To: Design
Subject: kick-off, two-way pallet shuttle

Our rack customers store pallets in deep lanes that trucks cannot enter. They need a pallet shuttle: a battery cart that runs in the lane beneath the pallets, lifts one, carries it either way and sets it down. We expect 400 a year.

**Lane (fixed)**
- Two running ledges, 70 mm wide, 843 mm clear between them, 983 mm between the rail walls. Each has a 45 mm lip downwards; nothing may hang below the lips.
- Pallets rest 170 mm above the ledges.
- We also supply the lane's end stops. An overrun at working speed must damage neither cart nor lane.

**Work**
- Pallets 1165 x 1165 mm, up to 1500 kg.
- Pass at least 20 mm under a stored pallet; lift it at least 12 mm clear, in 3 s or less at full load. The load stays up if power fails.
- 70 m/min empty, 35 m/min loaded.
- 48 V supply, 1140 W rated for travel and lift together.
- One charge lasts an 8 h shift: 25 pallets an hour, 20 m each way. One person swaps the battery, 15 kg at most.

**Handling**
- At most 1400 mm long over everything, and 320 kg.
- A truck moves it between lanes on forks 120 mm wide, 490 mm between centres. It must not slide off, and must find its place when set down up to 12 mm to one side.

**Control and safety**
- Radio remote and WiFi.
- A stop button at each end. That button, a touch on either end or a lost remote link must cut the drives.

**Surroundings**
- Dry warehouses and chilled stores, 0 to 40 °C.

We have a general fabrication and machine works with moulding, casting, finishing and electronics partners, and the usual trade suppliers of drives, bearings, controls, rubber and plastics.

The designer's answer:

**What fits in 170 mm**

I count heights from the running ledge. The pallet's underside is at 170 and I must pass 20 below it, so nothing may stand above 150 with the lift down. Below the ledge I have 45. To pass 20 under and then lift 12 clear, the stroke must be at least 32. I choose 45. With the treads at 143.4 that gives 26.6 under the pallet and 18.4 of lift.

Wheel size follows from this. The lifting decks' sheet has its underside at 136.6, so a 140 wheel would hit it. A 120 wheel leaves 16.6.

Cart and load come to about 1760 kg, or 440 kg a wheel. A pallet standing 100 to one side raises that to about 520, with the wheels 891 apart. Bought press-on polyurethane tyres, 120 x 45, are rated 600.

**Lifting, and staying up**

Two long decks, one over each row of wheels, carry the pallet. My first thought is four hydraulic rams. With the load 100 off centre, one deck takes 9.3 kN and the other 5.5, so rams on one supply would raise the light side first. They would need a flow divider, and valves would have to hold the load.

Instead I use two shafts across the cart with a crank at each end. Each crank's roller runs in a slotted yoke under a deck. The shafts keep the decks level, and half a turn of a 22.5 mm throw gives the 45 stroke. At the top the load passes through the shaft's axis, so holding it takes no torque. The slot is closed below, which keeps the deck captive.

Torque peaks at mid stroke: 14.7 kN x 22.5 mm is 331 N m, the decks add 10 and I allow 10 for friction, so 351. A 540 W motor gives 1.72 N m x 240 x 0.87 = 359. The 240 is a 160:1 planetary gearbox and 12-to-18-tooth chains. The gearbox sees about 240 N m against its rated 260. With the load centred, each chain pulls 175 N m / 54.9 mm = 3.2 kN. One chain runs forward from the double pinion and one back, so their pulls largely cancel at the gearbox's bearing.

The rollers overhang their bearings by 77 mm, which puts 291 N m on each shaft. At 45 mm thick the span adds about 0.13 degrees to the tilt of the crank pins, and the total is near 0.21. The rollers allow 0.25. A 30 mm shaft would add 0.63 from the span alone. The bearings are 30 mm, though, and our lathe cannot take the whole length, so 30 mm journals are shrunk into the 45 mm shaft and pinned. Shafts, journals and cranks are 42CrMo4.

Two 25 mm posts guide each deck in dry PTFE-lined bushes. The deck is a folded S355 pan on a 12 mm beam, with an aluminium tread.

**Rolling**

Loaded, rolling takes about 16 N m at the wheels. Speeding up at 0.4 m/s² adds 1758 x 0.4 x 0.06 = 42. The 600 W motor through 16:1 gives 28 N m rated and 75 peak, and 3000 rpm gives 70 m/min. Driving all four wheels would need another axle drive. The 58 N m is 970 N at the treads, and one axle carries 8.6 kN, so friction of 0.11 is enough. I drive one pair on a through axle and let the others idle.

Each wheel has two bearings, and the outer one carries 5.9 kN, or 7 with the load 100 to one side. Four rollers in notches at the floor's edges run on the lips with 2 mm of play a side. Below each roller a 45 degree steel ramp catches the lip when the cart is set down up to 15 aside.

**A frame that is never machined after welding**

A large casting would need tooling for 400 a year and bored seats. I weld laser-cut S235 plate: a 6.35 floor, 7.94 side plates and wheel cheeks, and folded end panels and cross members. Half-laps place the cheeks, and a jig places the rest. Welding would pull bored seats out of line, so all twelve shaft bearings are self-aligning flange units, left loose until their shaft is in.

Shafts and hubs are turned, ground or keyseated from bar. Yokes are milled from wear plate. The corner blocks that meet the end stops are milled acetal. Covers are powder-coated sheet.

Underneath, magnets grip the forks, rubber strips flank them, and a 10 mm polyethylene plate hangs between the forks. A 20 degree drop shrinks that plate by about 2 mm at its far screws, and their slots allow 3.5.

**Power, wires and stopping**

The pack holds sixteen lithium cells, 48 V and 20 Ah. It lifts straight out by two handles, and its lid closes the cover's window. The plug mates blind, and a full-width wall in front stops a pack that is turned round.

A safety relay watches stop buttons, rubber safety edges, drive faults and a watchdog signal that ends when the remote link is lost. It cuts torque from both drives, the brake supplies and the contactor. Two long edges at each end would leave 92 unfelt at the button's guard between them and 71 at each corner. Three short edges, wired in series with the long ones, close those gaps. They sit 78 to 105 above the ledge; the stop buffers end at 64, so an overrun does not crush them. Each end's sensors meet in one junction box. Trunk cables run low, under the shafts, clear of the chains, and nothing is wired on the moving decks.

**Building and servicing**

Weld and coat the frame, then fit the ends. Hang the bearing units, slide the axles in and tighten. Fit the travel drive, then the lift shafts and lift drive. With all four cranks down, clamp the lift sprockets' keyless bushes; that times the cranks, and can be repeated after wear. Decks, electrical plate, cover and underside follow, and the battery goes in last. Slots and a slide take up chain wear.

**Against the brief**

- Lane: met. Width is 952 over the entry rollers in 983; the lowest point is 32 below the ledge, inside the 45 lip.
- Under the pallet: met, 26.6. Lift: met, 18.4, with 6 in hand for tyre squash.
- 1500 kg: not shown yet. The lift motor has only 2% over its rated need, which includes a guess at friction, and relies on its 540 N m peak for anything more. Fatigue of the lift shafts at their shrunk journals must be worked out, and the crank pins' tilt, below, put right.
- Lift time: met. At full torque the cranks turn 75 degrees a second, so 2.4 s; even ramps of 0.5 s at each end make it 2.9 of the 3.
- Load stays up without power: met at the top of the stroke; part-way, the spring brake holds it, with 6 N m x 240 = 1440 N m against 341.
- Speeds: met, 70 and 35 m/min.
- 48 V and 1140 W: met, 600 + 540.
- Length: met, 1249 of 1400. Mass: met, against 320 kg, on a 280 kg budget that includes a short length of rail; the first cart is to be weighed.
- Shift: to be tested. I estimate 2.5 Wh a pallet and 30 W standing load, about 740 Wh of 960 before the scanners' draw.
- Battery: met, about 12 kg of the 15.
- Set-down: the ramps catch 15 aside; whether the cart then slides over on the forks, against the magnets' pull, is to be tested. Grip on the forks: to be tested.
- Remote and WiFi: met; both radios are fitted.
- Stops: met for the buttons and the remote link. Missed in part for a touch: the safety edges reach to within 5 mm of each side, but a thing that stands less than 78 above the ledge can meet a corner block or the button's guard unfelt. So can a hand or a loose board that comes in from above: the long edges end at 57 and the short ones at 105, while the decks reach 143. Those faces stay open: they need edges too, or the buyer must say whether scanners will do there, and I have no answer yet. The brake gives 96 N m at the wheels, so after a touch a loaded cart still runs about 0.19 m once the brake has closed, and some way before that, more than the edge can squeeze. An empty one at full speed can run further, because its two braked wheels slip. People must stay out of a live lane. Before release, a safety-rated scanner at each end must halt the cart short of a person. Room for the scanners among the end fittings is still to be checked, and the model doesn't have them yet.
- Overrun: to be tested. A loaded cart brings 300 J, and two 200 J buffers take it at an estimated 10 kN each.
- 0 to 40 °C: met for the underside plate; battery life when cold is to be tested. Heat round the drives in the closed body at 40 °C is still to be worked out.

One more miss, and a trade-off. With the load 100 to one side the crank pins tilt about 0.24 degrees, which leaves almost nothing of the 0.25. With it 100 off along the lane, one shaft takes a third more and its pins tilt about 0.28; the rollers then rely on the deck leaning with them, by up to 0.1, in its posts' play. Nothing makes sure of that lean, so before release the shafts' ends must be made stiffer or the rollers' overhang shorter. And the belly hangs 32 below the wheels' treads, so the cart cannot roll on a floor; it needs rails or forks.

design.py (build123d, millimetres) builds the pieces and their assembly, and ends with product, the parts list, where each made piece names the folder of its shop programs. Its other words: bodies: what moves as one, the first standing still; joins: how the copies of a body hold; joints: a tree, each at 0 in the pose drawn; stops: copies that meet at the end of a range; loops: pins that close a linkage; couples: gears, screws, belts and cables; cables: drawn only; order: each copy with the way it comes from, and how far; show: about six seconds of the product at work; stands: false if it is held, hung or bolted down; mounted: what a wall, door or bench holds; along: threaded on before the wire is fixed; carries: the load of its use; yearly: how many are made in a year; spec: the ratings, loads, sizes and flows of such a product; drives: what moves each axis; tools: tool points with their payload; unit: two parts of one bought reducer or screw. Part 1 of 4:

FILE: design.py
"""Two-way pallet shuttle, 1500 kg, on a length of its lane's running ledges. x across the lane, y along it, heights from the ledge."""

import math

from build123d import *


# Stock sheet and plate, and the inside radius to which each is bent
T1, T15, T2, T23, T3, T35, T5, T6, T8, T10 = 0.91, 1.52, 1.9, 2.28, 3.04, 3.42, 4.76, 6.35, 7.94, 9.53
BEND_R = {T15: 1.5, T2: 2, T23: 2.5, T35: 6.5, T5: 5, T6: 8}

# Lane: the rack rail's standard sizes; its upper wall belongs to the rack and is left off, and its corner, formed to R10 at most, is drawn sharp
RAIL_GAP, LEDGE_W, LIP, RAIL_WALL = 843, 70, 45, 4
RAIL_FROM, RAIL_LENGTH = -760, 2320
STOP_HIGH, STOP_WALL, STOP_SCREWS = 60, 10, [(-18, 24), (18, 24)]
BUFFER_D, BUFFER_L, BUFFER_NOSE = 60, 80, 4
MARK_D, MARK_X, MARK_PITCH = 12, 20.5, 400  # holes in the ledge, outside the wheels' track

# Body
WIDTH, BODY, APRON, PROUD = 947, 1165, 810, 42
Z_FLOOR, PACK_H = -15.5, 150
Z_UNDER, Z_TOP = Z_FLOOR - T6, Z_FLOOR + PACK_H
INNER = BODY / 2 - T5
SIDE_IN = 283
SIDE_OUT = SIDE_IN + T8
FLOOR_HALF, CHEEK_OUT, CHEEK_FROM, CHEEK_TOP, CHEEK_STEP = 402, 377, 375, 118, 72
CHEEK_IN = CHEEK_OUT - T8
GUSSET_Y, GUSSET_TOP, LAP_Z, LAP_PLAY, WING_TIE = 396, 82, 40, 0.2, (67, 38)
WING_RIB_Z, WING_RIB_DEEP, WING_RIB_TIP = 51, 50, 14
CROSS_YS, CROSS_FLANGE = (-402, -115, 256), 28
CHAIN_WINDOW, CABLE_SLOT, CABLE_SLOT_Z, SCREW_NOTCH = (213, 249, 117), (300, 28), 92, (12, 20)
GROMMET_D, GROMMET_Z, SPOUT_L = 40, 12, 8
LEAD_HOLE, LEAD_D, SENSOR_PLUG = 11, 3.5, 8  # an M8 plug to IEC 61076-2-104 passes the hole
CORNER_HOLE_Y, CORNER_HOLE_D = 36, 15
CORNER_HOLE = (BODY / 2 - CORNER_HOLE_Y, 36)
SIDE_COVER_L = 792
SIDE_COVER_SCREWS, SIDE_STANDOFF = [(y, z) for y in (-384, 384) for z in (8, 86)], (8, 7, 10)  # across flats, stud, thread
COVER_W, COVER_L = 619, 1148
COVER_X, COVER_Y, CROSS_SCREW, COVER_HOLE = 226, 558, (190, 17), 5.5
BELLY_W, BELLY_NOSE, BELLY_T = 300, 176, 10
BELLY_SCREWS = [(x, y) for x in (-132, 132) for y in (-450, -150, 150, 450)] + [(x, y) for x in (-75, 75) for y in (-562, 562)]
FORK_STRIP, FORK_STRIP_XS = (24, 1090, 6), (-340, -165, 165, 340)
MAGNET, MAGNET_PITCH, MAGNETS = (100, 70, 6), 50, [(x, y) for x in (-245, 245) for y in (-360, 360)]
FORK_PLATE_W, FORK_PLATE_X, FORK_PLATE_SCREWS = 149, sum(FORK_STRIP_XS[2:]) / 2, [(x, y) for x in (-60, 60) for y in (-530, 0, 530)]

# Side guidance: a roller runs on the flat of the rail's lip, 9 to 18 under the ledge, and a steel ramp under it centres the cart as it is set down
SIDE_ROLLER, SIDE_CHAMFER, SIDE_SLEEVE, SIDE_PLAY, GAUGE_SLOT = (40, 15), 3, 16, 2, 3
SHOE_X, SHOE_Y = RAIL_GAP / 2 - SIDE_PLAY - SIDE_ROLLER[0] / 2, 534
SHOE_W, SHOE_T, SHOE_HEEL, SHOE_TIP, RAMP = 85, 10, -27.5, SIDE_ROLLER[0] / 2 - SIDE_CHAMFER, 45
SHOE_SCREWS, SHOE_BORE, ROLLER_NOTCH = [(-9.5, -31), (-9.5, 31)], (15, 4.5), 44

# End panel and its fittings, as (x, z) on its face; y runs inward from that face
PANEL_TOP, WING_Z, WING_DEEP, LEDGE_HALF, LEDGE_DEEP = 134, 6, 48, 303, 62
FASCIA_HALF, FASCIA_Z, NOTCH_TOP, NOTCH_FOOT, NOTCH_Z = 350, (59, 125), (47, 180), (60, 170), 80
BUTTON, CONTACTS_L, BUTTON_HOLE = (-273, 95), 40, 22.3  # IEC 60947-5-1 cut-out
SOCKET, SOCKET_FLANGE, SOCKET_PITCH, SOCKET_D = (-207, 98), 42, 32, 24
ANTENNA, ANTENNA_D, ANTENNA_H = (235, 97), 75, 24
RANGER, RANGER_PITCH, RANGER_LEAD = (119, 111), 68, (119, 70)
RANGER_WINDOW, RANGER_TILT = (36, 16), 10
STOP, MUSHROOM_D, COLLAR_D = (0, 22), 40, 52
GUARD_HALF, GUARD_FOOT, GUARD_Z, GUARD_DEEP, GUARD_EAR, GUARD_SCREW = 44, 34, (-17, 57), 29.5, (31, 74), (37.5, 68)
EDGE_X, EDGE_Z, EDGE_H, EDGE_LEAD = (46, 402), 43.5, 27, 63
EDGE_R, EDGE_CAP, EDGE_SEAM = 9, 4, 0.5
CARRIER_H, CARRIER_DEEP, CARRIER_BACK, CARRIER_WALL, CARRIER_GAP, CARRIER_PITCH, EDGE_BARB = 25, 12, 4, 2, 13, 130, 1.5  # section
EDGE_MID, EDGE_L = sum(EDGE_X) / 2, EDGE_X[1] - EDGE_X[0]
SHORT_L, SHORT_PITCH, SHORT_Z, SHORT_XS, SHORT_LINKS = 120, 80, 91.5, (-413, 0, 413), (-390, 53, 390)  # short edges over the stop buffers and the button's guard
STRIP, STRIP_SIZE, STRIP_PITCH = (247, 23), (220, 14, 5), 200
CORNER, CORNER_SIZE, CORNER_PITCH = (438.5, 34), (70, 44, 32), (40, 28)
CORNER_WINDOW, CORNER_POCKET, CORNER_LEAD = (40, 10), (46, 15, 26), 10
LOCATOR = (-438, 66)
PALLET_X, PALLET_Y, PALLET_WINDOW, PALLET_SLOT, PALLET_PITCH = 150, 40, (54, 13), (80, 20), 68
HOLDER_W, HOLDER_L, HOLDER_H, HOLDER_WINDOW, ENTRY_D, ENTRY_H, SLEEVE_L, ENTRY_Y = 25, 50, 36, (38, 17.2), 35, 16, 17, 27.5
HOLDER_X = CORNER[0] + CORNER_PITCH[0] / 2
LAMP_Y, JUNCTION_Y, JUNCTION, PORT_PITCH = 58, 83, (210, 28, 32), 18
RADIO_X, RADIO = 175, (110, 32, 40)
READER, READER_AT, READER_LEAD, READER_EYE = (60, 60, 26), (348, 18), 368, (-16, 14, 8)

# Running gear
WHEEL_D, WHEEL_W, WHEEL_X, HUB_D, WHEELBASE = 120, 45, 423, 92, 930
RIM_D, RIM_PRESS, RIM_SHOULDER, HUB_WEB, HUB_PRESS = 80, 0.08, 86, 4, 0.02  # the rim is s8 in a press-on tyre's H7 band; the bore is P7
SLOT_RELIEF = (38, 4)  # where the slotting tool runs out in a blind bore
AXLE_Y, AXLE_Z, CAP_D, CAP_T = WHEELBASE / 2, WHEEL_D / 2, 39, 8
AXLE_END = WHEEL_X + WHEEL_W - CAP_T - HUB_WEB
JOURNAL, SLIP_FIT, SPIGOT_PLAY, PILOT_PLAY = 30, 0.01, 0.06, 0.5  # journals ground to h6, as the inserts need at 0.3 of their rating
SLIP_D = JOURNAL - SLIP_FIT
SHIM_D, SHIM_T = 42, 1  # DIN 988, picked on assembly to fill the gap between hub and bearing
# Self-aligning flange unit to ISO 3228 with a YAR 206 insert; heights from the face that it is bolted to
FLANGE, FLANGE_T, FLANGE_PITCH, FLANGE_HOLE, BOSS_D, BOSS_H, PLATE_HOLE = 108, 13, 82.5, 11.5, 80, 32.5, 50
BEARING_D, BEARING_W, BEARING_Z, RACE_D, RACE_Z, GRUB_Z, GRUB_ANGLES = 62, 18, 20, 40, (4.1, 42.2), 37.2, (-45, 45)
HUB_FOOT = CHEEK_OUT + RACE_Z[1] + SHIM_T - WHEEL_X
STUB_HEAD, STUB_FROM, COLLAR = (38, 6), SIDE_IN - RACE_Z[1], (45, 16)
KEYS = {19: (6, 6, 3.5), 20: (6, 6, 3.5), 30: (8, 7, 4), 32: (10, 8, 5)}  # DIN 6885: width, height, depth in the shaft
KEY_L, CRANK_KEY_L = 28, 25
WHEEL_KEY_X = (WHEEL_X + AXLE_END - SLOT_RELIEF[1]) / 2

# Chains to ISO 606: pitch, roller, width between plates, plate height and thickness, tooth width
CHAIN_08B, CHAIN_12A, TOOTH_ANGLE = (12.7, 8.51, 7.75, 11.8, 1.5, 7.2), (19.05, 11.91, 12.57, 18.1, 2.4, 11.7), 22

# Travel drive, 10 x 24 / 15 = 16 : 1
TRAVEL_RATIO, TRAVEL_TEETH, TRAVEL_LINKS, TRAVEL_CENTRES = 10, (15, 24), 34, 90
TRAVEL_Y, TRAVEL_FACE, TRAVEL_CHAIN_X, TRAVEL_HUB_L = AXLE_Y - TRAVEL_CENTRES, 115, 150, 28
TRAVEL_BOX = dict(size=80, length=90, flange=12, pilot=60, pcd=90, hole=6, shaft=20, collar=TRAVEL_CHAIN_X + CHAIN_08B[5] / 2 - TRAVEL_HUB_L - TRAVEL_FACE, seat=TRAVEL_HUB_L)
AXLE_KEY_X = TRAVEL_CHAIN_X - CHAIN_08B[5] / 2 + TRAVEL_HUB_L / 2
BRACKET_W, BRACKET_FOOT, BRACKET_SCREWS = 86, 90, [(x, y) for x in (52, 76) for y in (-27, 27)]
MOTOR, MOTOR_PILOT, MOTOR_PCD, MOTOR_SHAFT, MOTOR_FLANGE = 80, 70, 90, (19, 35), 10
TRAVEL_STACK, LIFT_STACK, BRAKE_L, ENCODER_L, PLUG_UP = 110, 100, 38, 26, 46

# Lift drive, 160 x 18 / 12 = 240 : 1
STROKE, LIFT_Y, LIFT_Z = 45, 303, 52
THROW = STROKE / 2
LIFT_RATIO, LIFT_TEETH, LIFT_LINKS, LIFT_CENTRES = 160, (12, 18), (26, 68), 103
LIFT_MOTOR_Y, LIFT_FACE = LIFT_CENTRES - LIFT_Y, -200
PINION_X, PINION_L, LIFT_HUB = -225, 41, (80, 25)
SHAFT_D, SHAFT_HALF, SEAT_D, SEAT_UNDER, SEAT_END = 45, 293, 40, 0.04, -178  # the seat takes a locking bush, and is h8 once the journal has swelled it
SOCKET_DEEP, SHRINK, CROSS_PIN, CROSS_PIN_DEEP, PIN_SPRING = 60, 0.04, (8, 36), 45, 0.04  # the sockets are S7; spring pins to ISO 8752
LOCK_BORE, LOCK_FLANGE, LOCK_NECK, LOCK_PCD = 53, (75, 18), 6, 63
LIFT_BOX = dict(size=115, length=167, flange=14, pilot=90, pcd=130, hole=9, shaft=32, collar=LIFT_FACE - PINION_X, seat=PINION_L)
RIB_TOP, RIB_HOLE, RIB_SLOT, NUT_PLATE = 116, 84, 6, (110, 80)
SLIDE, SLIDE_AT, SLIDE_RANGE, SLIDE_POST, SLIDE_SPIGOT = (32, 24), (95, 6), (2, 54), 30, 16
CRANK_X = SIDE_OUT + RACE_Z[1] + 1
CRANK_HUB, CRANK_D, CRANK_L = (50, 13), 74, 42
CRANK_BORE = 33
SHAFT_END = CRANK_X + CRANK_BORE
CRANK_KEY_X = (CRANK_X + SHAFT_END - SLOT_RELIEF[1]) / 2
PIN_D, PIN_COLLAR, ROLLER_D, ROLLER_W = 17, (24, 1), 40, 21  # NATR17
GROOVE_D, GROOVE_W, CIRCLIP_T, PIN_LAND = 16.2, 1.1, 1, 1.4  # DIN 471, 17 x 1
ROLLER_X = CRANK_X + CRANK_L + PIN_COLLAR[1] + ROLLER_W / 2
YOKE_W, YOKE_T, YOKE_FOOT, YOKE_PLAY, YOKE_PITCH = 110, 20, -4, 0.1, 80
POST_X, POST_Y, POST_D, POST_FOOT, POST_PLAY = 346, 170, 25, -13.5, 0.15
POST_HEAD, POST_RECESS, POST_THREAD = (40, 6), 2, 24
GUIDE, GUIDE_ZS, GUIDE_STEP, GUIDE_Z, GUIDE_PITCH = (76, 70), (28, 118), (26, 84), 56, (48, 32)
BUSH_D, BUSH_L = 28, 25  # ISO 3547
SWITCHES, SWITCH_GAP, SWITCH_L, SWITCH_HOLE = [(-228, 94), (-228, 122)], 2, 45, 12.5

# Decks
DECK_IN, DECK_TOP, DECK_L, SKIRT_Z, INNER_SKIRT_Z, END_SKIRT = 311, 140, 1152, 75, 86, 62
SKIRT_NOTCH = (60, 94)  # clears a lift bearing
DECK_W = WIDTH / 2 - DECK_IN
DECK_X = DECK_IN + DECK_W / 2
DECK_SCREWS = [(x - DECK_X, y) for x in (340, 394) for y in (-LIFT_Y, LIFT_Y)]
BEAM_X, BEAM_L, BEAM_T, BEAM_TOP = (322, 412), 1040, 12, DECK_TOP - T35
BEAM_UNDER = BEAM_TOP - BEAM_T
TREAD_W, TREAD_L, TREAD_X = 141, 1132, 0.5
TREAD_SCREWS = [(x, y) for x in (-58, 58) for y in (-555, 555)] + [(58, -185), (58, 185)]
BAR, BAR_PITCH, BAR_CELL = (33, 3.2, 1.1), 9, 42  # five-bar tread, embossed instead of rolled

# Battery
PACK_W, PACK_L, PACK_AT, PACK_PLAY = 175, 325, (194, 70.5), 1.5
HATCH_L, HATCH_GAP, HATCH_SCREWS = 365, 1.5, [(x, y) for x in (-70, 70) for y in (-152, 152)]
HANDLE_Y, HANDLE_DISH, HANDLE_PLATE, HANDLE_PITCH = 117, (76, 42, 10), (100, 54, 1), 88
CASE_LIP, WELL_LEG, WELL_H, WELL_TOP, FLARE, FLARE_CLEAR = 22, 50, 112, 148.5, 30, 18
CELL, CELL_ROWS = (70, 27, 120), (2, 8)
MODULE_PITCH, MODULE_FOOT, PACK_STANDOFF = (90, 236), 3, (7.1, 6)
BMS, BMS_AT, BMS_STUDS = (140, 16, 85), (0, -134), [(-13, 0), (35, 0)]
PACK_FUSE, PACK_FUSE_AT, FUSE_STUDS = (70, 20, 20), (22, 136), [(-15, 0), (15, 0)]
PLUG, PLUG_Z, PLUG_PITCH, PLUG_EARS = (44, 18, 34), 42, 32, 60

# Electrical plate: each unit's middle and its size
PLATE_X, PLATE_Y, MOUNT, MOUNT_STUD, MOUNT_NUT = (-209, 97), (-108, 248), (20, 10), 6, 6.5
PARTITION_H, CLAMP, CLAMP_YS = 130, (66, 10, 21), (-98, 238)
MOUNTS = [(x, y) for x in (PLATE_X[0] + 16, PLATE_X[1] - 11) for y in (PLATE_Y[0] + 11, PLATE_Y[1] - 11)]
Z_PLATE = Z_FLOOR + MOUNT[1] + T23
UNITS = {"Lift drive": ((60, -10), (66, 150, 45)), "Travel drive": ((-110, 190), (150, 66, 45)), "Converter": ((-115, -68), (130, 50, 35)),
         "Safety relay": ((-115, 116), (130, 70, 30)), "Contactor": ((60, 110), (52, 72, 55)), "Fuse block": ((42, 192), (30, 76, 30)), "Minus block": ((78, 188), (22, 76, 25)),
         "Brake resistor": ((-2, 25), (36, 130, 22)), "Precharge unit": ((-2, 140), (36, 76, 28))}
EAR = 10
BOARD, BOARD_AT, STANDOFF_L = (160, 100, 1.6), (-115, 22), 10
BOARD_HOLES = [(x, y) for x in (-75, 75) for y in (-45, 45)]
BOARD_PLUGS = {"front": (40, -42), "front radio": (0, -42), "supply": (-55, -42), "rear": (40, 42), "rear radio": (0, 42), "safety": (-22, 42), "travel": (-48, 42),
               "lift": (-25, -42), "down": (73, -22), "up": (73, 0), "rail": (73, 22)}
Z_BOARD = Z_PLATE - T23 + STANDOFF_L
TRUNKS = {"sensors": (8, 0, 4), "stop": (6, -9, 6), "radio": (5, 9, 6), "right": (LEAD_D, 13.5, 10), "left": (LEAD_D, -13.5, 10),
          "lamp": (2.5, 5, 10)}  # diameter, x and z of the leads from an end

# Screws: head diameter, head height and key; coarse pitch; clearance hole
CAP_HEAD = {3: (5.5, 3, 2.5), 4: (7, 4, 3), 5: (8.5, 5, 4), 6: (10, 6, 5), 8: (13, 8, 6), 10: (16, 10, 8)}
BUTTON_HEAD = {3: (5.7, 1.65, 2), 4: (7.6, 2.2, 2.5), 5: (9.5, 2.75, 3), 6: (10.5, 3.3, 4), 8: (14, 4.4, 5), 10: (17.5, 5.5, 6)}
SUNK_KEY, SUNK_HEAD = {3: 2, 4: 2.5, 5: 3, 6: 4, 8: 5, 10: 6, 12: 8}, 2.24
PITCH = {3: 0.5, 4: 0.7, 5: 0.8, 6: 1, 8: 1.25, 10: 1.5, 12: 1.75}
CORE = {3: 2.5, 4: 3.3, 5: 4.2, 6: 5, 8: 6.8, 10: 8.5, 12: 10.2}
CLEAR = {3: 3.4, 4: 4.5, 5: 5.5, 6: 6.6, 8: 9, 10: 11, 12: 13.5}
WASHER, LARGE_WASHER = {4: (9, 4.3, 0.8), 8: (16, 8.4, 1.6)}, (24, 8.4, 2)
# Steel sleeves take the screws' preload through the acetal and polyethylene pieces: outer diameter, and the hole for it
SLEEVE_D, SLEEVE_HOLE = {4: 6, 5: 7}, {4: 6.2, 5: 7.2}
BELLY_SLEEVE, FLOAT = 4, 0.1  # it stands proud of its recess
CLINCH_HOLE, STANDOFF_HOLE, END_THREAD = 5.4, 4.2, 22

UP, DOWN, RIGHT, LEFT, BACK, FRONT = (0, 0, 1), (0, 0, -1), (1, 0, 0), (-1, 0, 0), (0, 1, 0), (0, -1, 0)
CUT, BOTH = Mode.SUBTRACT, (-1, 1)
ON_BASE, UNDER_TOP = (Align.CENTER, Align.CENTER, Align.MIN), (Align.CENTER, Align.CENTER, Align.MAX)


# ---- Features

def at(x, y, z, way=UP):
    """A place whose z points along way; on a level axis its x points up."""
    return Plane((x, y, z), x_dir=RIGHT if way[2] else UP, z_dir=way).location


def face_at(points, y=0):
    """Places on an end panel's face, looking out."""
    return [at(x, y, z, FRONT) for x, z in points]


def grid(centre, across, high=0):
    """Two or four points about a centre."""
    return [(centre[0] + i * across / 2, centre[1] + k * high / 2) for i in (BOTH if across else (0,)) for k in (BOTH if high else (0,))]


def polar(r, angle):
    return Vector(r * math.cos(angle), r * math.sin(angle))


def bolt_circle(centre, d):
    return grid(centre, d / math.sqrt(2), d / math.sqrt(2))


def mirrored(points):
    return [(s * x, z) for s in BOTH for x, z in points]


def holes(d, points):
    with Locations(*points):
        Circle(d / 2, mode=CUT)


def windows(w, h, r, points):
    with Locations(*points):
        RectangleRounded(w, h, r, mode=CUT)


def slots(travel, wide, points, angle=0, mode=CUT):
    with Locations(*points):
        SlotCenterToCenter(travel, wide, rotation=angle, mode=mode)


def patch(u0, u1, v0, v1, r=0, mode=Mode.ADD):
    with Locations(((u0 + u1) / 2, (v0 + v1) / 2)):
        RectangleRounded(abs(u1 - u0), abs(v1 - v0), r, mode=mode) if r else Rectangle(abs(u1 - u0), abs(v1 - v0), mode=mode)


def block(x0, x1, y0, y1, z0, z1, mode=Mode.ADD):
    with Locations(((x0 + x1) / 2, (y0 + y1) / 2, (z0 + z1) / 2)):
        Box(abs(x1 - x0), abs(y1 - y0), abs(z1 - z0), mode=mode)


def boss(d, high, places):
    with Locations(*places):
        Cylinder(d / 2, high, align=ON_BASE)


def bore(d, deep, places):
    with Locations(*places):
        Cylinder(d / 2, deep, align=UNDER_TOP, mode=CUT)


def countersink(size, deep, places):
    """A clearance hole for an ISO 10642 head."""
    bore(CLEAR[size], deep, places)
    with Locations(*places):
        Cone(size / 2, SUNK_HEAD * size / 2, (SUNK_HEAD - 1) * size / 2, align=UNDER_TOP, mode=CUT)


def core_depth(size, deep):
    return deep + 3 * PITCH[size]


def blind_thread(size, deep, places):
    """A tapped hole, with the core hole and the drill's point beyond it."""
    bore(size, deep, places)
    bore(CORE[size], core_depth(size, deep), places)
    with Locations(*[p * Pos(0, 0, -core_depth(size, deep)) for p in places]):
        Cone(0, CORE[size] / 2, 0.3 * CORE[size], align=UNDER_TOP, mode=CUT)


def turned(profile, mode=Mode.ADD, place=Pos()):
    """Revolves (diameter, z) points about z."""
    with BuildSketch(Plane(place * Plane.XZ.location)) as section:
        Polygon(*[(d / 2, z) for d, z in profile], align=None)
    revolve(section.sketch, Axis(place), mode=mode)


def ring(outer, inner, z0, z1, c=0):
    """The section of a ring, its four edges chamfered by c."""
    if not c:
        return [(inner, z0), (outer, z0), (outer, z1), (inner, z1)]
    return [(inner, z0 + c), (inner + 2 * c, z0), (outer - 2 * c, z0), (outer, z0 + c), (outer, z1 - c), (outer - 2 * c, z1), (inner + 2 * c, z1), (inner, z1 - c)]


def fold(start, end, heading, toward, t, high, angle=90):
    """A bend and its flange. start to end is where the flat stops, on the bend's outer face; high is the flange's straight length and the set-back of a square bend."""
    r, along = BEND_R[t], Vector(end) - Vector(start)
    with BuildSketch(Plane(start, x_dir=heading, z_dir=Vector(heading).cross(Vector(toward)))) as section:
        with Locations((0, r + t)):
            Circle(r + t)
            Circle(r, mode=CUT)
            Polygon((0, 0), *[polar(2 * (r + t), math.radians(k * angle / 2 - 90)) for k in range(3)], align=None, mode=Mode.INTERSECT)
        with Locations(Location((0, r + t), angle)):
            patch(0, high - r - t, -r - t, -r)
    extrude(section.sketch, along.length, dir=along.normalized())


def set_back(t):
    return BEND_R[t] + t


def keyseat(d, z, length=KEY_L):
    """A round-ended seat in the +x side of a shaft."""
    wide, _, deep = KEYS[d]
    with BuildSketch(Plane((d / 2 - deep, 0, z), x_dir=UP, z_dir=RIGHT)) as seat:
        SlotOverall(length, wide)
    extrude(seat.sketch, 2 * deep, mode=CUT)


def keyway_top(d):
    return d / 2 - KEYS[d][2] + KEYS[d][1] + 0.3


def keyway(d, z0, z1):
    block(0, keyway_top(d), -KEYS[d][0] / 2, KEYS[d][0] / 2, z0, z1, CUT)


def fitted_key(d, z0, z1):
    """The key that a motor or gearbox is sold with."""
    block(0, keyway_top(d) - 0.3, -KEYS[d][0] / 2, KEYS[d][0] / 2, z0, z1)


def hexagon(flats, z0, z1, mode=Mode.ADD, place=Pos()):
    with BuildSketch(Plane(place * Pos(0, 0, z0))) as section:
        RegularPolygon(flats / 2, 6, major_radius=False)
    extrude(section.sketch, z1 - z0, mode=mode)


# ---- Lane

def make_rail():
    """Running ledge and lip, from channel; the origin is on the ledge's middle."""
    with BuildPart() as p:
        with BuildSketch(Plane.XZ):
            patch(-LEDGE_W / 2, LEDGE_W / 2, -LIP, 0)
            patch(RAIL_WALL - LEDGE_W / 2, LEDGE_W / 2 - RAIL_WALL, -LIP, -RAIL_WALL, mode=CUT)
        extrude(amount=RAIL_LENGTH / 2, both=True)
        bore(CLEAR[10], RAIL_WALL, [at(x, s * (RAIL_LENGTH / 2 - STOP_HIGH + y), 0) for s in BOTH for x, y in STOP_SCREWS])
        bore(MARK_D, RAIL_WALL, [at(MARK_X, k * MARK_PITCH, 0) for k in range(-2, 3)])
    return p.part


def make_end_stop():
    """70 x 60 to the cart, from angle. It carries a buffer level with the corner block, and bears 12 kN there without yielding."""
    with BuildPart() as p:
        with BuildSketch(Plane.YZ):
            patch(0, STOP_HIGH, 0, STOP_WALL)
            patch(0, STOP_WALL, 0, STOP_HIGH)
        extrude(amount=LEDGE_W / 2, both=True)
        bore(CLEAR[10], STOP_WALL, [at(x, y, STOP_WALL) for x, y in STOP_SCREWS])
        bore(10, STOP_WALL, face_at([(0, CORNER[1])]))
    return p.part


def make_stop_buffer():
    """An overrun brings 300 J loaded and 190 J empty; the pair takes the 300 J over 52 of stroke, at 10 kN each"""
    with BuildPart() as p:
        turned([(0, -STOP_WALL), (10, -STOP_WALL), (10, 0), (BUFFER_D, 0), (BUFFER_D, BUFFER_L), (0, BUFFER_L)])
        fillet(p.edges().sort_by(Axis.Z)[-1], BUFFER_NOSE)
    return p.part


# ---- Welded frame

def both_ends(points):
    """Points (x, y from the face) of the front end, at both ends of the cart."""
    return [(s * x, s * (y - BODY / 2)) for s in (1, -1) for x, y in points]


def ear_screws(centre, size):
    """A unit's two screws, in the ears at the ends of its longer side."""
    return grid(centre, size[0] - EAR) if size[0] > size[1] else grid(centre, 0, size[1] - EAR)


LONG_CHAIN_X = PINION_X - CHAIN_12A[5] / 2
SHORT_CHAIN_X = PINION_X - PINION_L + CHAIN_12A[5] / 2
PLUG_Y = PACK_AT[1] + PACK_L / 2 + PLUG[1] / 2
BOX_SCREWS = both_ends(ear_screws((0, JUNCTION_Y), JUNCTION) + ear_screws((RADIO_X, JUNCTION_Y), RADIO)) + grid((PACK_AT[0], PLUG_Y), PLUG_EARS)
MAGNET_SCREWS = [p for m in MAGNETS for p in grid(m, MAGNET_PITCH)]
FORK_SCREWS = mirrored([(FORK_PLATE_X + x, y) for x, y in FORK_PLATE_SCREWS])
LAMPS = both_ends([(0, LAMP_Y)])


def make_floor():
    with BuildPart() as p:
        with BuildSketch():
            Rectangle(2 * FLOOR_HALF, 2 * INNER)
            for sx, sy in grid((0, 0), 2, 2):
                patch(sx * CHEEK_OUT, sx * WIDTH / 2, sy * SHOE_Y - ROLLER_NOTCH / 2, sy * SHOE_Y + ROLLER_NOTCH / 2, 3, CUT)
            holes(4, BOX_SCREWS + FORK_SCREWS)
            holes(5, BELLY_SCREWS + MAGNET_SCREWS + MOUNTS)
            holes(8, mirrored([(SHOE_X + x, s * SHOE_Y + y) for s in BOTH for x, y in SHOE_SCREWS]))
            holes(12, LAMPS)
        extrude(amount=T6)
    return p.part


def housing_seat(centre):
    """A flange unit floats on its screws until its shaft is in, and its spherical seat takes up the welded frame's lean"""
    holes(PLATE_HOLE, [centre])
    holes(10, grid(centre, FLANGE_PITCH, FLANGE_PITCH))


def make_side_plate(right):
    """Carries the inner wheel bearings, the lift bearings and the deck guides"""
    with BuildPart() as p:
        with BuildSketch(Plane.YZ):
            patch(-INNER, INNER, Z_FLOOR, Z_TOP)
            for s in BOTH:
                patch(s * (BODY / 2 - LEDGE_DEEP - 1), s * BODY, Z_TOP - set_back(T5), Z_TOP + 10, 2, CUT)
                housing_seat((s * AXLE_Y, AXLE_Z))
                housing_seat((s * LIFT_Y, LIFT_Z))
                holes(8, grid((s * POST_Y, GUIDE_Z), *GUIDE_PITCH))
            holes(CORNER_HOLE_D, mirrored([CORNER_HOLE]))
            if right:
                holes(SWITCH_HOLE, SWITCHES)
                holes(LEAD_HOLE, [(READER_LEAD, READER_AT[1])])
            else:
                patch(INNER - CONTACTS_L - 3, BODY, BUTTON[1] - 17, BUTTON[1] + 17, 2, CUT)
                slots(SLIDE_RANGE[1] - SLIDE_RANGE[0], CLEAR[8], [(-SLIDE_AT[0], sum(SLIDE_RANGE) / 2)], 90)
        extrude(amount=T8)
    return p.part


def make_right_side_plate():
    """With the lift switches and the rail reader's lead."""
    return make_side_plate(right=True)


def make_left_side_plate():
    """Notched for the power button's contacts, and slotted for the long chain's tensioner."""
    return make_side_plate(right=False)


def make_cheek():
    """Carries an outer wheel bearing; stepped under the deck's end, and halved over its gusset and its wing rib."""
    with BuildPart() as p:
        with BuildSketch(Plane.YZ):
            patch(CHEEK_FROM, INNER, Z_FLOOR, CHEEK_TOP)
            patch(INNER - 10, BODY, CHEEK_STEP, Z_TOP, 4, CUT)
            patch(GUSSET_Y - LAP_PLAY / 2, GUSSET_Y + T8 + LAP_PLAY / 2, Z_FLOOR, LAP_Z, mode=CUT)
            patch(INNER - WING_RIB_DEEP / 2, BODY, WING_RIB_Z - LAP_PLAY / 2, WING_RIB_Z + T5 + LAP_PLAY / 2, mode=CUT)
            housing_seat((AXLE_Y, AXLE_Z))
            holes(CORNER_HOLE_D, [CORNER_HOLE])
            holes(5, SIDE_COVER_SCREWS[2:])
        extrude(amount=T8 / 2, both=True)
    return p.part


def make_gusset():
    """Places a cheek and ties it to the side plate; its ear shuts the gap between cheek and side cover"""
    with BuildPart() as p:
        with BuildSketch(Plane.XZ):
            patch(SIDE_OUT, FLOOR_HALF - 1, Z_FLOOR, GUSSET_TOP)
            patch(CHEEK_OUT, FLOOR_HALF - 1, GUSSET_TOP, CHEEK_TOP)
            patch(CHEEK_IN - LAP_PLAY / 2, CHEEK_OUT + LAP_PLAY / 2, LAP_Z, CHEEK_TOP, mode=CUT)
        extrude(amount=T8 / 2, both=True)
    return p.part


def make_wing_tie():
    """Leads a knock on the corner block from the wing's flange into the cheek"""
    with BuildPart() as p:
        with BuildSketch():
            Rectangle(*WING_TIE)
        extrude(amount=T5)
    return p.part


def make_wing_rib():
    """Backs the top of the corner block, and carries the buffer's force across the cheek to the side plate; y runs inward from the panel"""
    tip = CHEEK_OUT + WING_TIE[0]
    with BuildPart() as p:
        with BuildSketch():
            Polygon((SIDE_OUT, 0), (tip, 0), (tip, WING_RIB_TIP), (FLOOR_HALF, WING_RIB_DEEP), (SIDE_OUT, WING_RIB_DEEP), align=None)
            patch(CHEEK_IN - LAP_PLAY / 2, CHEEK_OUT + LAP_PLAY / 2, WING_RIB_DEEP / 2, WING_RIB_DEEP, mode=CUT)
        extrude(amount=T5 / 2, both=True)
    return p.part


def make_cross_member():
    """Open for the long chain, the motor leads, the trunk cables and the lift bearings' screws"""
    flat_top = Z_TOP - set_back(T5)
    with BuildPart() as p:
        with BuildSketch(Plane.XZ):
            patch(-SIDE_IN, SIDE_IN, Z_FLOOR, flat_top)
            for s in BOTH:
                patch(s * CHAIN_WINDOW[0], s * CHAIN_WINDOW[1], Z_FLOOR - 20, CHAIN_WINDOW[2], 8, CUT)
                windows(2 * SCREW_NOTCH[0], SCREW_NOTCH[1], 4, grid((s * SIDE_IN, LIFT_Z), 0, FLANGE_PITCH))
            with Locations((0, CABLE_SLOT_Z)):
                SlotOverall(*CABLE_SLOT, mode=CUT)
            holes(GROMMET_D, [(0, GROMMET_Z)])
        extrude(amount=-T5)
        fold((-SIDE_IN, 0, flat_top), (SIDE_IN, 0, flat_top), UP, BACK, T5, CROSS_FLANGE)
        bore(4, T5, [at(x, y, Z_TOP) for x, y in mirrored([CROSS_SCREW])])
    return p.part


CARRIER_SCREWS = mirrored([(EDGE_MID + k * CARRIER_PITCH, EDGE_Z) for k in (-1, 0, 1)]) + [p for x in SHORT_XS for p in grid((x, SHORT_Z), SHORT_PITCH)]
STRIP_SCREWS = mirrored(grid(STRIP, STRIP_PITCH))
CORNER_SCREWS = mirrored(grid((CORNER[0] - CORNER_PITCH[0] / 2, CORNER[1]), 0, CORNER_PITCH[1]))
HOLDER_SCREWS = mirrored(grid((HOLDER_X, CORNER[1]), 0, CORNER_PITCH[1]))
SOCKET_SCREWS = grid(SOCKET, SOCKET_PITCH, SOCKET_PITCH)
PALLET_SCREWS = mirrored(grid((PALLET_X, PALLET_Y), PALLET_PITCH))


def make_end_panel():
    """Panel and apron in one, with a ledge for the cover and a guard flange under each wing."""
    flat_top, flat_low = Z_TOP - set_back(T5), WING_Z + set_back(T5)
    with BuildPart() as p:
        with BuildSketch(Plane.XZ) as face:
            patch(-APRON / 2, APRON / 2, Z_UNDER, flat_top)
            for s in BOTH:
                patch(s * LEDGE_HALF, s * WIDTH / 2, flat_low, PANEL_TOP)
                patch(s * LEDGE_HALF, s * (LEDGE_HALF + 5), flat_top - 5, Z_TOP + 10, 2, CUT)
                patch(s * APRON / 2, s * (APRON / 2 + 5), Z_UNDER, flat_low + 5, 2, CUT)
            fillet([v for v in face.vertices().group_by(Axis.Y)[-1] if abs(v.X) > APRON / 2], 3)
            holes(BUTTON_HOLE, [BUTTON, STOP])
            holes(SOCKET_D + 0.5, [SOCKET])
            holes(16.5, [ANTENNA])
            holes(18, [LOCATOR])
            holes(LEAD_HOLE, mirrored([(EDGE_LEAD, EDGE_Z), (CORNER[0] - CORNER_LEAD, CORNER[1])]) + [RANGER_LEAD])
            holes(3, SOCKET_SCREWS)
            holes(4, CARRIER_SCREWS + STRIP_SCREWS + CORNER_SCREWS + mirrored([GUARD_SCREW]) + grid(RANGER, RANGER_PITCH))
            holes(CLEAR[4], HOLDER_SCREWS)
        extrude(amount=-T5)
        fold((-LEDGE_HALF, 0, flat_top), (LEDGE_HALF, 0, flat_top), UP, BACK, T5, LEDGE_DEEP)
        for s in BOTH:
            fold((s * (APRON / 2 + 5), 0, flat_low), (s * WIDTH / 2, 0, flat_low), DOWN, BACK, T5, WING_DEEP)
        with BuildSketch(Plane.XY.offset(Z_TOP)):
            with Locations(*mirrored([(PALLET_X, PALLET_Y)])):
                RectangleRounded(*PALLET_WINDOW, 2)
        extrude(amount=-T5, mode=CUT)
        countersink(3, T5, [at(x, y, Z_TOP) for x, y in PALLET_SCREWS])
        bore(4, T5, [at(s * COVER_X, BODY / 2 - COVER_Y, Z_TOP) for s in BOTH])
    return p.part


GEARBOX_SCREWS = bolt_circle((0, 0), LIFT_BOX["pcd"])


def make_lift_rib():
    """Holds the lift gearbox between two cross members; its slots tension the short chain"""
    with BuildPart() as p:
        with BuildSketch(Plane.YZ):
            patch(CROSS_YS[0] + T5, CROSS_YS[1] - T5, Z_FLOOR, RIB_TOP)
            slots(RIB_SLOT, LIFT_BOX["pilot"] + PILOT_PLAY, [(LIFT_MOTOR_Y, LIFT_Z)])
            slots(RIB_SLOT, CLEAR[8], [(LIFT_MOTOR_Y + y, LIFT_Z + z) for y, z in GEARBOX_SCREWS])
            holes(RIB_HOLE, [(-LIFT_Y, LIFT_Z)])
        extrude(amount=-T8)
    return p.part


def make_nut_plate():
    """Takes the lift gearbox's screws behind the rib"""
    with BuildPart() as p:
        with BuildSketch():
            RectangleRounded(NUT_PLATE[0], NUT_PLATE[0], 6)
            holes(NUT_PLATE[1], [(0, 0)])
            holes(8, GEARBOX_SCREWS)
        extrude(amount=T8)
    return p.part


def make_motor_pad():
    with BuildPart() as p:
        with BuildSketch():
            patch(0, BRACKET_FOOT + 10, -BRACKET_W / 2 - 8, BRACKET_W / 2 + 8, 5)
            holes(8, BRACKET_SCREWS)
        extrude(amount=T10)
    return p.part


def make_battery_well():
    """Guides the pack on three sides; the side plate is the fourth. The legs flare out to the cover's window, and the front one runs right across, so that it stops the plug of a pack turned round"""
    outer = PACK_L / 2 + PACK_PLAY + T23
    half, lean = outer - set_back(T23), math.radians(FLARE)
    flare = (WELL_TOP - WELL_H - set_back(T23) * math.sin(lean)) / math.cos(lean)
    with BuildPart() as p:
        block(-T23, 0, -half, half, 0, WELL_H)
        block(-T23, 0, T23 - half, half - T23, WELL_H, WELL_TOP)
        for s, leg in zip(BOTH, (PACK_W + 2 * PACK_PLAY + T23, WELL_LEG)):
            fold((-T23, s * half, 0), (-T23, s * half, WELL_H), (0, s, 0), RIGHT, T23, leg)
            fold((FLARE_CLEAR, s * (outer - T23), WELL_H), (min(leg - T23, PACK_W - FLARE_CLEAR), s * (outer - T23), WELL_H), UP, (0, s, 0), T23, flare + set_back(T23), FLARE)
    return p.part


# ---- Covers and underside

COVER_SCREWS = grid((0, 0), 2 * COVER_X, 2 * COVER_Y) + [(CROSS_SCREW[0], CROSS_YS[1] - CROSS_SCREW[1]), (CROSS_SCREW[0], CROSS_YS[2] + CROSS_SCREW[1])]


def make_cover():
    with BuildPart() as p:
        with BuildSketch():
            RectangleRounded(COVER_W, COVER_L, 2)
            windows(PACK_W + 2 * HATCH_GAP, HATCH_L + 2 * HATCH_GAP, 3, [PACK_AT])
            windows(*PALLET_SLOT, 2, grid((0, 0), 2 * PALLET_X, BODY - 2 * PALLET_Y))
            holes(COVER_HOLE, COVER_SCREWS)
        extrude(amount=T2)
    return p.part


READER_SCREWS = grid(READER_AT, 0, 14)


def make_side_cover(reader=False):
    with BuildPart() as p:
        with BuildSketch(Plane.YZ):
            patch(-SIDE_COVER_L / 2, SIDE_COVER_L / 2, Z_UNDER, CHEEK_TOP, 3)
            holes(CLEAR[5], SIDE_COVER_SCREWS)
            if reader:
                holes(4, READER_SCREWS)
                holes(LEAD_HOLE, [(READER_LEAD, READER_AT[1])])
        extrude(amount=T3)
    return p.part


def make_reader_side_cover():
    return make_side_cover(reader=True)


def make_side_standoff():
    flats, stud, deep = SIDE_STANDOFF
    with BuildPart() as p:
        hexagon(flats, 0, FLOOR_HALF - CHEEK_OUT)
        boss(5, stud, [at(0, 0, 0, DOWN)])
        bore(5, deep, [at(0, 0, FLOOR_HALF - CHEEK_OUT)])
    return p.part


BELLY_BORE, BELLY_CREEP, LAMP_HOLE = (11, BELLY_T - BELLY_SLEEVE + FLOAT), 7, 26


def make_belly_plate():
    """Lies between the forks of the truck that carries the cart; slots that point at its middle let it shrink in the cold."""
    cut_back = (BELLY_W - BELLY_NOSE) / 2
    with BuildPart() as p:
        with BuildSketch():
            outline = Rectangle(BELLY_W, BODY)
            chamfer(outline.vertices(), cut_back)
            holes(LAMP_HOLE, LAMPS)
        extrude(amount=-BELLY_T)
        for wide, deep in ((SLEEVE_HOLE[5], BELLY_T), BELLY_BORE):
            with BuildSketch(Plane.XY.offset(-BELLY_T)):
                with Locations(*[Location((x, y), math.degrees(math.atan2(y, x))) for x, y in BELLY_SCREWS]):
                    SlotCenterToCenter(BELLY_CREEP, wide)
            extrude(amount=deep, mode=CUT)
    return p.part


def make_fork_strip():
    with BuildPart() as p:
        Box(*FORK_STRIP, align=UNDER_TOP)
    return p.part


def make_fork_magnet():
    with BuildPart() as p:
        with BuildSketch():
            RectangleRounded(*MAGNET[:2], 4)
        extrude(amount=-MAGNET[2])
        countersink(5, MAGNET[2], [at(x, y, -MAGNET[2], DOWN) for x, y in grid((0, 0), MAGNET_PITCH)])
    return p.part


def make_fork_plate():
    """Lines the floor between two fork strips, round the magnets."""
    with BuildPart() as p:
        with BuildSketch():
            RectangleRounded(FORK_PLATE_W, FORK_STRIP[1], 3)
            windows(MAGNET[0] + 2, MAGNET[1] + 2, 5, [(x - FORK_PLATE_X, y) for x, y in MAGNETS if x > 0])
            holes(CLEAR[4], FORK_PLATE_SCREWS)
        extrude(amount=-T1)
    return p.part


SHOE_TOE = SHOE_TIP - SHOE_T * math.tan(math.radians(RAMP))


def make_guide_shoe():
    """Its ramp catches a rail that lies up to 15 aside and hands it to the roller's chamfer; its tip stays 3 behind the tread. Slots set the gauge. The origin is on the roller's axis"""
    with BuildPart() as p:
        with BuildSketch(Plane.XZ):
            Polygon((SHOE_HEEL, -SHOE_T), (SHOE_TOE, -SHOE_T), (SHOE_TIP, 0), (SHOE_HEEL, 0), align=None)
        extrude(amount=SHOE_W / 2, both=True)
        for across, deep in ((CLEAR[8], SHOE_T), SHOE_BORE):
            with BuildSketch(Plane.XY.offset(-SHOE_T)):
                slots(GAUGE_SLOT, across, SHOE_SCREWS, mode=Mode.ADD)
            extrude(amount=deep, mode=CUT)
        bore(8, SHOE_T, [Pos()])
    return p.part


def make_guide_roller():
    d, high = SIDE_ROLLER
    with BuildPart() as p:
        turned(ring(d, 14.1, (SIDE_SLEEVE - high) / 2, (SIDE_SLEEVE + high) / 2))
        chamfer(p.edges().filter_by(GeomType.CIRCLE).group_by(SortBy.RADIUS)[-1], SIDE_CHAMFER)
    return p.part


# ---- End fittings

def make_fascia(controls=True):
    low, high = FASCIA_Z
    with BuildPart() as p:
        with BuildSketch(Plane.XZ):
            patch(-FASCIA_HALF, FASCIA_HALF, low, high, 3)
            for s in BOTH:
                notch = [(s * NOTCH_TOP[0], high), (s * NOTCH_FOOT[0], NOTCH_Z), (s * NOTCH_FOOT[1], NOTCH_Z), (s * NOTCH_TOP[1], high)]
                Polygon(*notch[::s], align=None, mode=CUT)
            patch(-SHORT_L / 2 - 1, SHORT_L / 2 + 1, SHORT_Z - EDGE_H / 2 - 1, high, mode=CUT)
            holes(16.5, [ANTENNA])
            holes(LEAD_HOLE, [RANGER_LEAD])
            holes(CLEAR[4], mirrored([GUARD_SCREW]))
            if controls:
                holes(BUTTON_HOLE, [BUTTON])
                holes(SOCKET_D + 0.5, [SOCKET])
                holes(CLEAR[3], SOCKET_SCREWS)
        extrude(amount=T1)
    return p.part


def make_rear_fascia():
    """Blanks the panel's button and socket holes"""
    return make_fascia(controls=False)


def make_stop_guard():
    """Hangs by two ears; its lower leg bears on the apron"""
    low, top = GUARD_Z
    near, flat_low, flat_top = -T1 - set_back(T23), low + set_back(T23), top - set_back(T23)
    with BuildPart() as p:
        with BuildSketch(Plane.XZ.offset(GUARD_DEEP)):
            Polygon((-GUARD_FOOT, flat_low), (GUARD_FOOT, flat_low), (GUARD_HALF, STOP[1]), (GUARD_HALF, flat_top), (-GUARD_HALF, flat_top), (-GUARD_HALF, STOP[1]), align=None)
            holes(COLLAR_D + 2, [STOP])
        extrude(amount=-T23)
        fold((-GUARD_HALF, -GUARD_DEEP, flat_top), (GUARD_HALF, -GUARD_DEEP, flat_top), UP, BACK, T23, GUARD_DEEP + near)
        fold((-GUARD_FOOT, -GUARD_DEEP, flat_low), (GUARD_FOOT, -GUARD_DEEP, flat_low), DOWN, BACK, T23, GUARD_DEEP)
        for s in BOTH:
            fold((s * GUARD_EAR[0], near, top - T23), (s * GUARD_HALF, near, top - T23), BACK, UP, T23, GUARD_EAR[1] - top + T23)
        bore(CLEAR[4], T23, face_at(mirrored([GUARD_SCREW]), -T1 - T23))
    return p.part


def carrier_section():
    """(y, z) round the C-rail."""
    h, slot, mouth = CARRIER_H / 2, CARRIER_H / 2 - CARRIER_WALL, CARRIER_WALL - CARRIER_DEEP
    half = [(0, h), (-CARRIER_DEEP, h), (-CARRIER_DEEP, CARRIER_GAP / 2), (mouth, CARRIER_GAP / 2), (mouth, slot), (-CARRIER_BACK, slot)]
    return half + [(y, -z) for y, z in half[::-1]]


def make_bumper_carrier(short=False):
    length, pitch = (SHORT_L, SHORT_PITCH / 2) if short else (EDGE_L, CARRIER_PITCH)
    with BuildPart() as p:
        with BuildSketch(Plane.YZ):
            Polygon(*carrier_section(), align=None)
        extrude(amount=length / 2, both=True)
        countersink(4, CARRIER_BACK, face_at([(k * pitch, 0) for k in (BOTH if short else (-1, 0, 1))], -CARRIER_BACK))
        if not short:
            bore(LEAD_HOLE, CARRIER_BACK, face_at([(EDGE_LEAD - EDGE_MID, 0)], -CARRIER_BACK))
    return p.part


def make_short_carrier():
    """Its edge's lead runs outside the panel, as the deck's end is close behind it."""
    return make_bumper_carrier(short=True)


def make_safety_edge(length=EDGE_L):
    """A hollow rubber switch strip, capped at both ends. Its barbed foot is pressed into the carrier from the front, after its lead."""
    with BuildPart() as p:
        with BuildSketch(Plane.YZ) as section:
            patch(-PROUD, -CARRIER_DEEP, -EDGE_H / 2, EDGE_H / 2)
            fillet(section.vertices().group_by(Axis.X)[0], EDGE_R)
            neck, catch = CARRIER_GAP / 2, CARRIER_WALL - CARRIER_DEEP
            half = [(-CARRIER_DEEP, neck), (catch, neck), (catch, neck + EDGE_BARB), (-CARRIER_BACK, neck - EDGE_BARB / 2)]
            Polygon(*[(y, -z) for y, z in half], *half[::-1], align=None)
        extrude(amount=length / 2, both=True)
        with BuildSketch(Plane.YZ):
            patch(3 - PROUD, -CARRIER_DEEP - 4, 3 - EDGE_H / 2, EDGE_H / 2 - 3, 6)
        extrude(amount=length / 2 - EDGE_CAP, both=True, mode=CUT)
        with BuildSketch(*[Plane.YZ.offset(s * (length / 2 - EDGE_CAP)) for s in BOTH]):  # the caps' seams
            patch(-PROUD, -CARRIER_DEEP, -EDGE_H / 2, EDGE_H / 2)
            patch(EDGE_SEAM - PROUD, 0, EDGE_SEAM - EDGE_H / 2, EDGE_H / 2 - EDGE_SEAM, EDGE_R - EDGE_SEAM, CUT)
        extrude(amount=EDGE_SEAM / 2, both=True, mode=CUT)
    return p.part


def make_buffer_strip():
    with BuildPart() as p:
        with BuildSketch(Plane.XZ):
            RectangleRounded(*STRIP_SIZE[:2], 2)
            holes(SLEEVE_HOLE[4], grid((0, 0), STRIP_PITCH))
        extrude(amount=STRIP_SIZE[2])
    return p.part


CORNER_BORE, POCKET_R = (10, 7), 3.5
CORNER_SEAT = CORNER_BORE[1] - CORNER_SIZE[2]


def make_corner_block():
    """Meets the end stop, and shields an optical sensor."""
    w, h, deep = CORNER_SIZE
    with BuildPart() as p:
        with BuildSketch(Plane.XZ):
            RectangleRounded(w, h, 2)
            windows(*CORNER_WINDOW, POCKET_R, [(0, 0)])
            holes(SLEEVE_HOLE[4], grid((0, 0), *CORNER_PITCH))
        extrude(amount=deep)
        with BuildSketch(Plane.XZ):
            RectangleRounded(*CORNER_POCKET[:2], POCKET_R)
        extrude(amount=CORNER_POCKET[2], mode=CUT)
        bore(*CORNER_BORE, face_at(grid((0, 0), *CORNER_PITCH), -deep))
    return p.part


def make_corner_sensor():
    w, h, deep = (size - 0.2 for size in CORNER_POCKET)
    with BuildPart() as p:
        with BuildSketch(Plane.XZ):
            RectangleRounded(w, h, POCKET_R)
        extrude(amount=deep)
        boss(8, 1.5, face_at(grid((0, 0), 18), -deep))
        boss(SENSOR_PLUG, SPOUT_L, [at(-CORNER_LEAD, 0, 0, BACK)])
    return p.part


HOLDER_THREAD = 11

def make_roller_holder():
    with BuildPart() as p:
        with BuildSketch(Plane.YZ):
            patch(0, HOLDER_L, -HOLDER_H / 2, HOLDER_H / 2)
            windows(*HOLDER_WINDOW, POCKET_R, [(ENTRY_Y, 0)])
        extrude(amount=HOLDER_W / 2, both=True)
        bore(CLEAR[6], HOLDER_H / 2, [at(0, ENTRY_Y, HOLDER_H / 2)])
        bore(6, HOLDER_H / 2, [at(0, ENTRY_Y, 0)])
        blind_thread(4, HOLDER_THREAD, face_at(grid((0, 0), 0, CORNER_PITCH[1])))
    return p.part


def make_entry_roller():
    with BuildPart() as p:
        turned(ring(ENTRY_D, 12.1, -ENTRY_H / 2, ENTRY_H / 2, 1.5))
    return p.part


def make_entry_sleeve():
    with BuildPart() as p:
        turned(ring(12, 6.1, -SLEEVE_L / 2, SLEEVE_L / 2))
    return p.part


def make_stop_button():
    with BuildPart() as p:
        turned([(0, -22), (22, -22), (22, 2), (30, 2), (30, 27), (MUSHROOM_D, 28), (MUSHROOM_D, PROUD), (0, PROUD)])
        fillet(p.edges().sort_by(Axis.Z)[-1], 7)
    return p.part


def make_stop_collar():
    with BuildPart() as p:
        turned([(BUTTON_HOLE, 0), (COLLAR_D, 0), (COLLAR_D, 27), (COLLAR_D - 3, 27), (31, 22), (31, 2), (BUTTON_HOLE, 2)])
    return p.part


def make_power_button():
    with BuildPart() as p:
        turned([(0, -22), (22, -22), (22, 2), (25, 2), (25, 14), (0, 14)])
        fillet(p.edges().sort_by(Axis.Z)[-1], 2)
    return p.part


def make_button_bezel():
    with BuildPart() as p:
        turned([(BUTTON_HOLE, 0), (31, 0), (31, 9), (29, 11), (25.4, 11), (25.4, 2), (BUTTON_HOLE, 2)])
    return p.part


def make_contact_block():
    """Screws onto a button from behind the panel."""
    with BuildPart() as p:
        boss(30, 20, [Pos()])
        block(-15, 15, -15, 15, 20, CONTACTS_L)
        bore(22, 20, [at(0, 0, 20)])
    return p.part


def make_ethernet_socket():
    """Sealed RJ45 bulkhead with its screw cap."""
    with BuildPart() as p:
        with BuildSketch():
            RectangleRounded(SOCKET_FLANGE, SOCKET_FLANGE, 4)
            holes(CLEAR[3], grid((0, 0), SOCKET_PITCH, SOCKET_PITCH))
        extrude(amount=3)
        turned([(0, -24), (SOCKET_D, -24), (SOCKET_D, 3), (27, 3), (27, 7), (32, 7), (32, 15), (29, 17), (0, 17)])
        with PolarLocations(17, 12):
            with Locations((0, 0, 7)):
                Cylinder(2, 10, align=ON_BASE, mode=CUT)
        boss(6, 2, [at(0, 0, 17)])
    return p.part


def make_antenna():
    with BuildPart() as p:
        turned([(0, -18), (16, -18), (16, 0), (ANTENNA_D, 0), (ANTENNA_D, 5), (ANTENNA_D - 6, ANTENNA_H - 3), (ANTENNA_D - 12, ANTENNA_H), (ANTENNA_D - 17, ANTENNA_H), (ANTENNA_D - 19, ANTENNA_H - 1), (0, ANTENNA_H - 1)])
    return p.part


RANGER_SIZE, RANGER_EAR = (58, 42, 20), 8
RANGER_EYE = Pos(0, 3 - RANGER_SIZE[2], 0) * Rot(90 - RANGER_TILT, 0, 0)


def make_distance_sensor():
    """Its beam rises, and meets the next stored pallet and its load from 4 m to 0.35 m ahead; the encoder counts the rest of the gap."""
    w, h, deep = RANGER_SIZE
    with BuildPart() as p:
        with BuildSketch(Plane.XZ) as flange:
            Polygon((-20, -h / 2), (20, -h / 2), (41, -6), (41, 9), (24, h / 2), (-24, h / 2), (-41, 9), (-41, -6), align=None)
            fillet(flange.vertices(), 6)
            holes(CLEAR[4], grid((0, 0), RANGER_PITCH))
        extrude(amount=RANGER_EAR)
        with BuildSketch(Plane.XZ):
            RectangleRounded(w - 4, h, 13)
        extrude(amount=deep)
        fillet(p.faces().sort_by(Axis.Y)[0].edges(), 3)
        with BuildSketch(Plane(RANGER_EYE)):
            RectangleRounded(*RANGER_WINDOW, 4)
        extrude(amount=deep, mode=CUT)
    return p.part


def make_lens(wide, high, r):
    with BuildPart() as p:
        with BuildSketch():
            RectangleRounded(wide - 1, high - 1, r)
        extrude(amount=1)
    return p.part


LOCATOR_L = 24


def make_position_sensor():
    with BuildPart() as p:
        turned([(0, -LOCATOR_L), (18, -LOCATOR_L), (18, 0), (20, 0), (20, 2), (13, 2), (13, 0.5), (0, 0.5)])
    return p.part


def make_position_lens():
    with BuildPart() as p:
        boss(11, 1, [at(0, 0, 0.5)])
    return p.part


PALLET_SENSOR = (78, 18, 28)


def make_pallet_sensor():
    with BuildPart() as p:
        Box(*PALLET_SENSOR, align=UNDER_TOP)
        boss(10, 2, [at(x, y, 0) for x, y in grid((0, 0), 24)])
        bore(3, 9, [at(x, y, 0) for x, y in grid((0, 0), PALLET_PITCH)])
    return p.part


READER_GRIP, READER_LOOK = 31, Pos(READER[0] - READER_EYE[2] / 2, READER_EYE[0], -2) * Rot(0, 135, 0)


def make_rail_reader():
    """Looks out and down at the ledge."""
    y, wide, deep = READER_EYE
    with BuildPart() as p:
        with BuildSketch(Plane.YZ):
            RectangleRounded(*READER[1:], 2)
            holes(CLEAR[4], [(u - READER_AT[0], z - READER_AT[1]) for u, z in READER_SCREWS])
        extrude(amount=READER[0])
        boss(SENSOR_PLUG, SPOUT_L, [at(0, READER_LEAD - READER_AT[0], 0, LEFT)])
        bore(8, READER[0] - READER_GRIP, [at(READER[0], u - READER_AT[0], z - READER_AT[1], RIGHT) for u, z in READER_SCREWS])
        with BuildSketch(Plane(READER_LOOK)):
            Rectangle(deep * math.sqrt(2), wide)
        extrude(amount=2 * deep, mode=CUT)
    return p.part


def make_lamp():
    with BuildPart() as p:
        turned([(0, -14), (12, -14), (12, 0), (18, 0), (18, 9), (0, 9)])
        fillet(p.edges().sort_by(Axis.Z)[-1], 6)
    return p.part
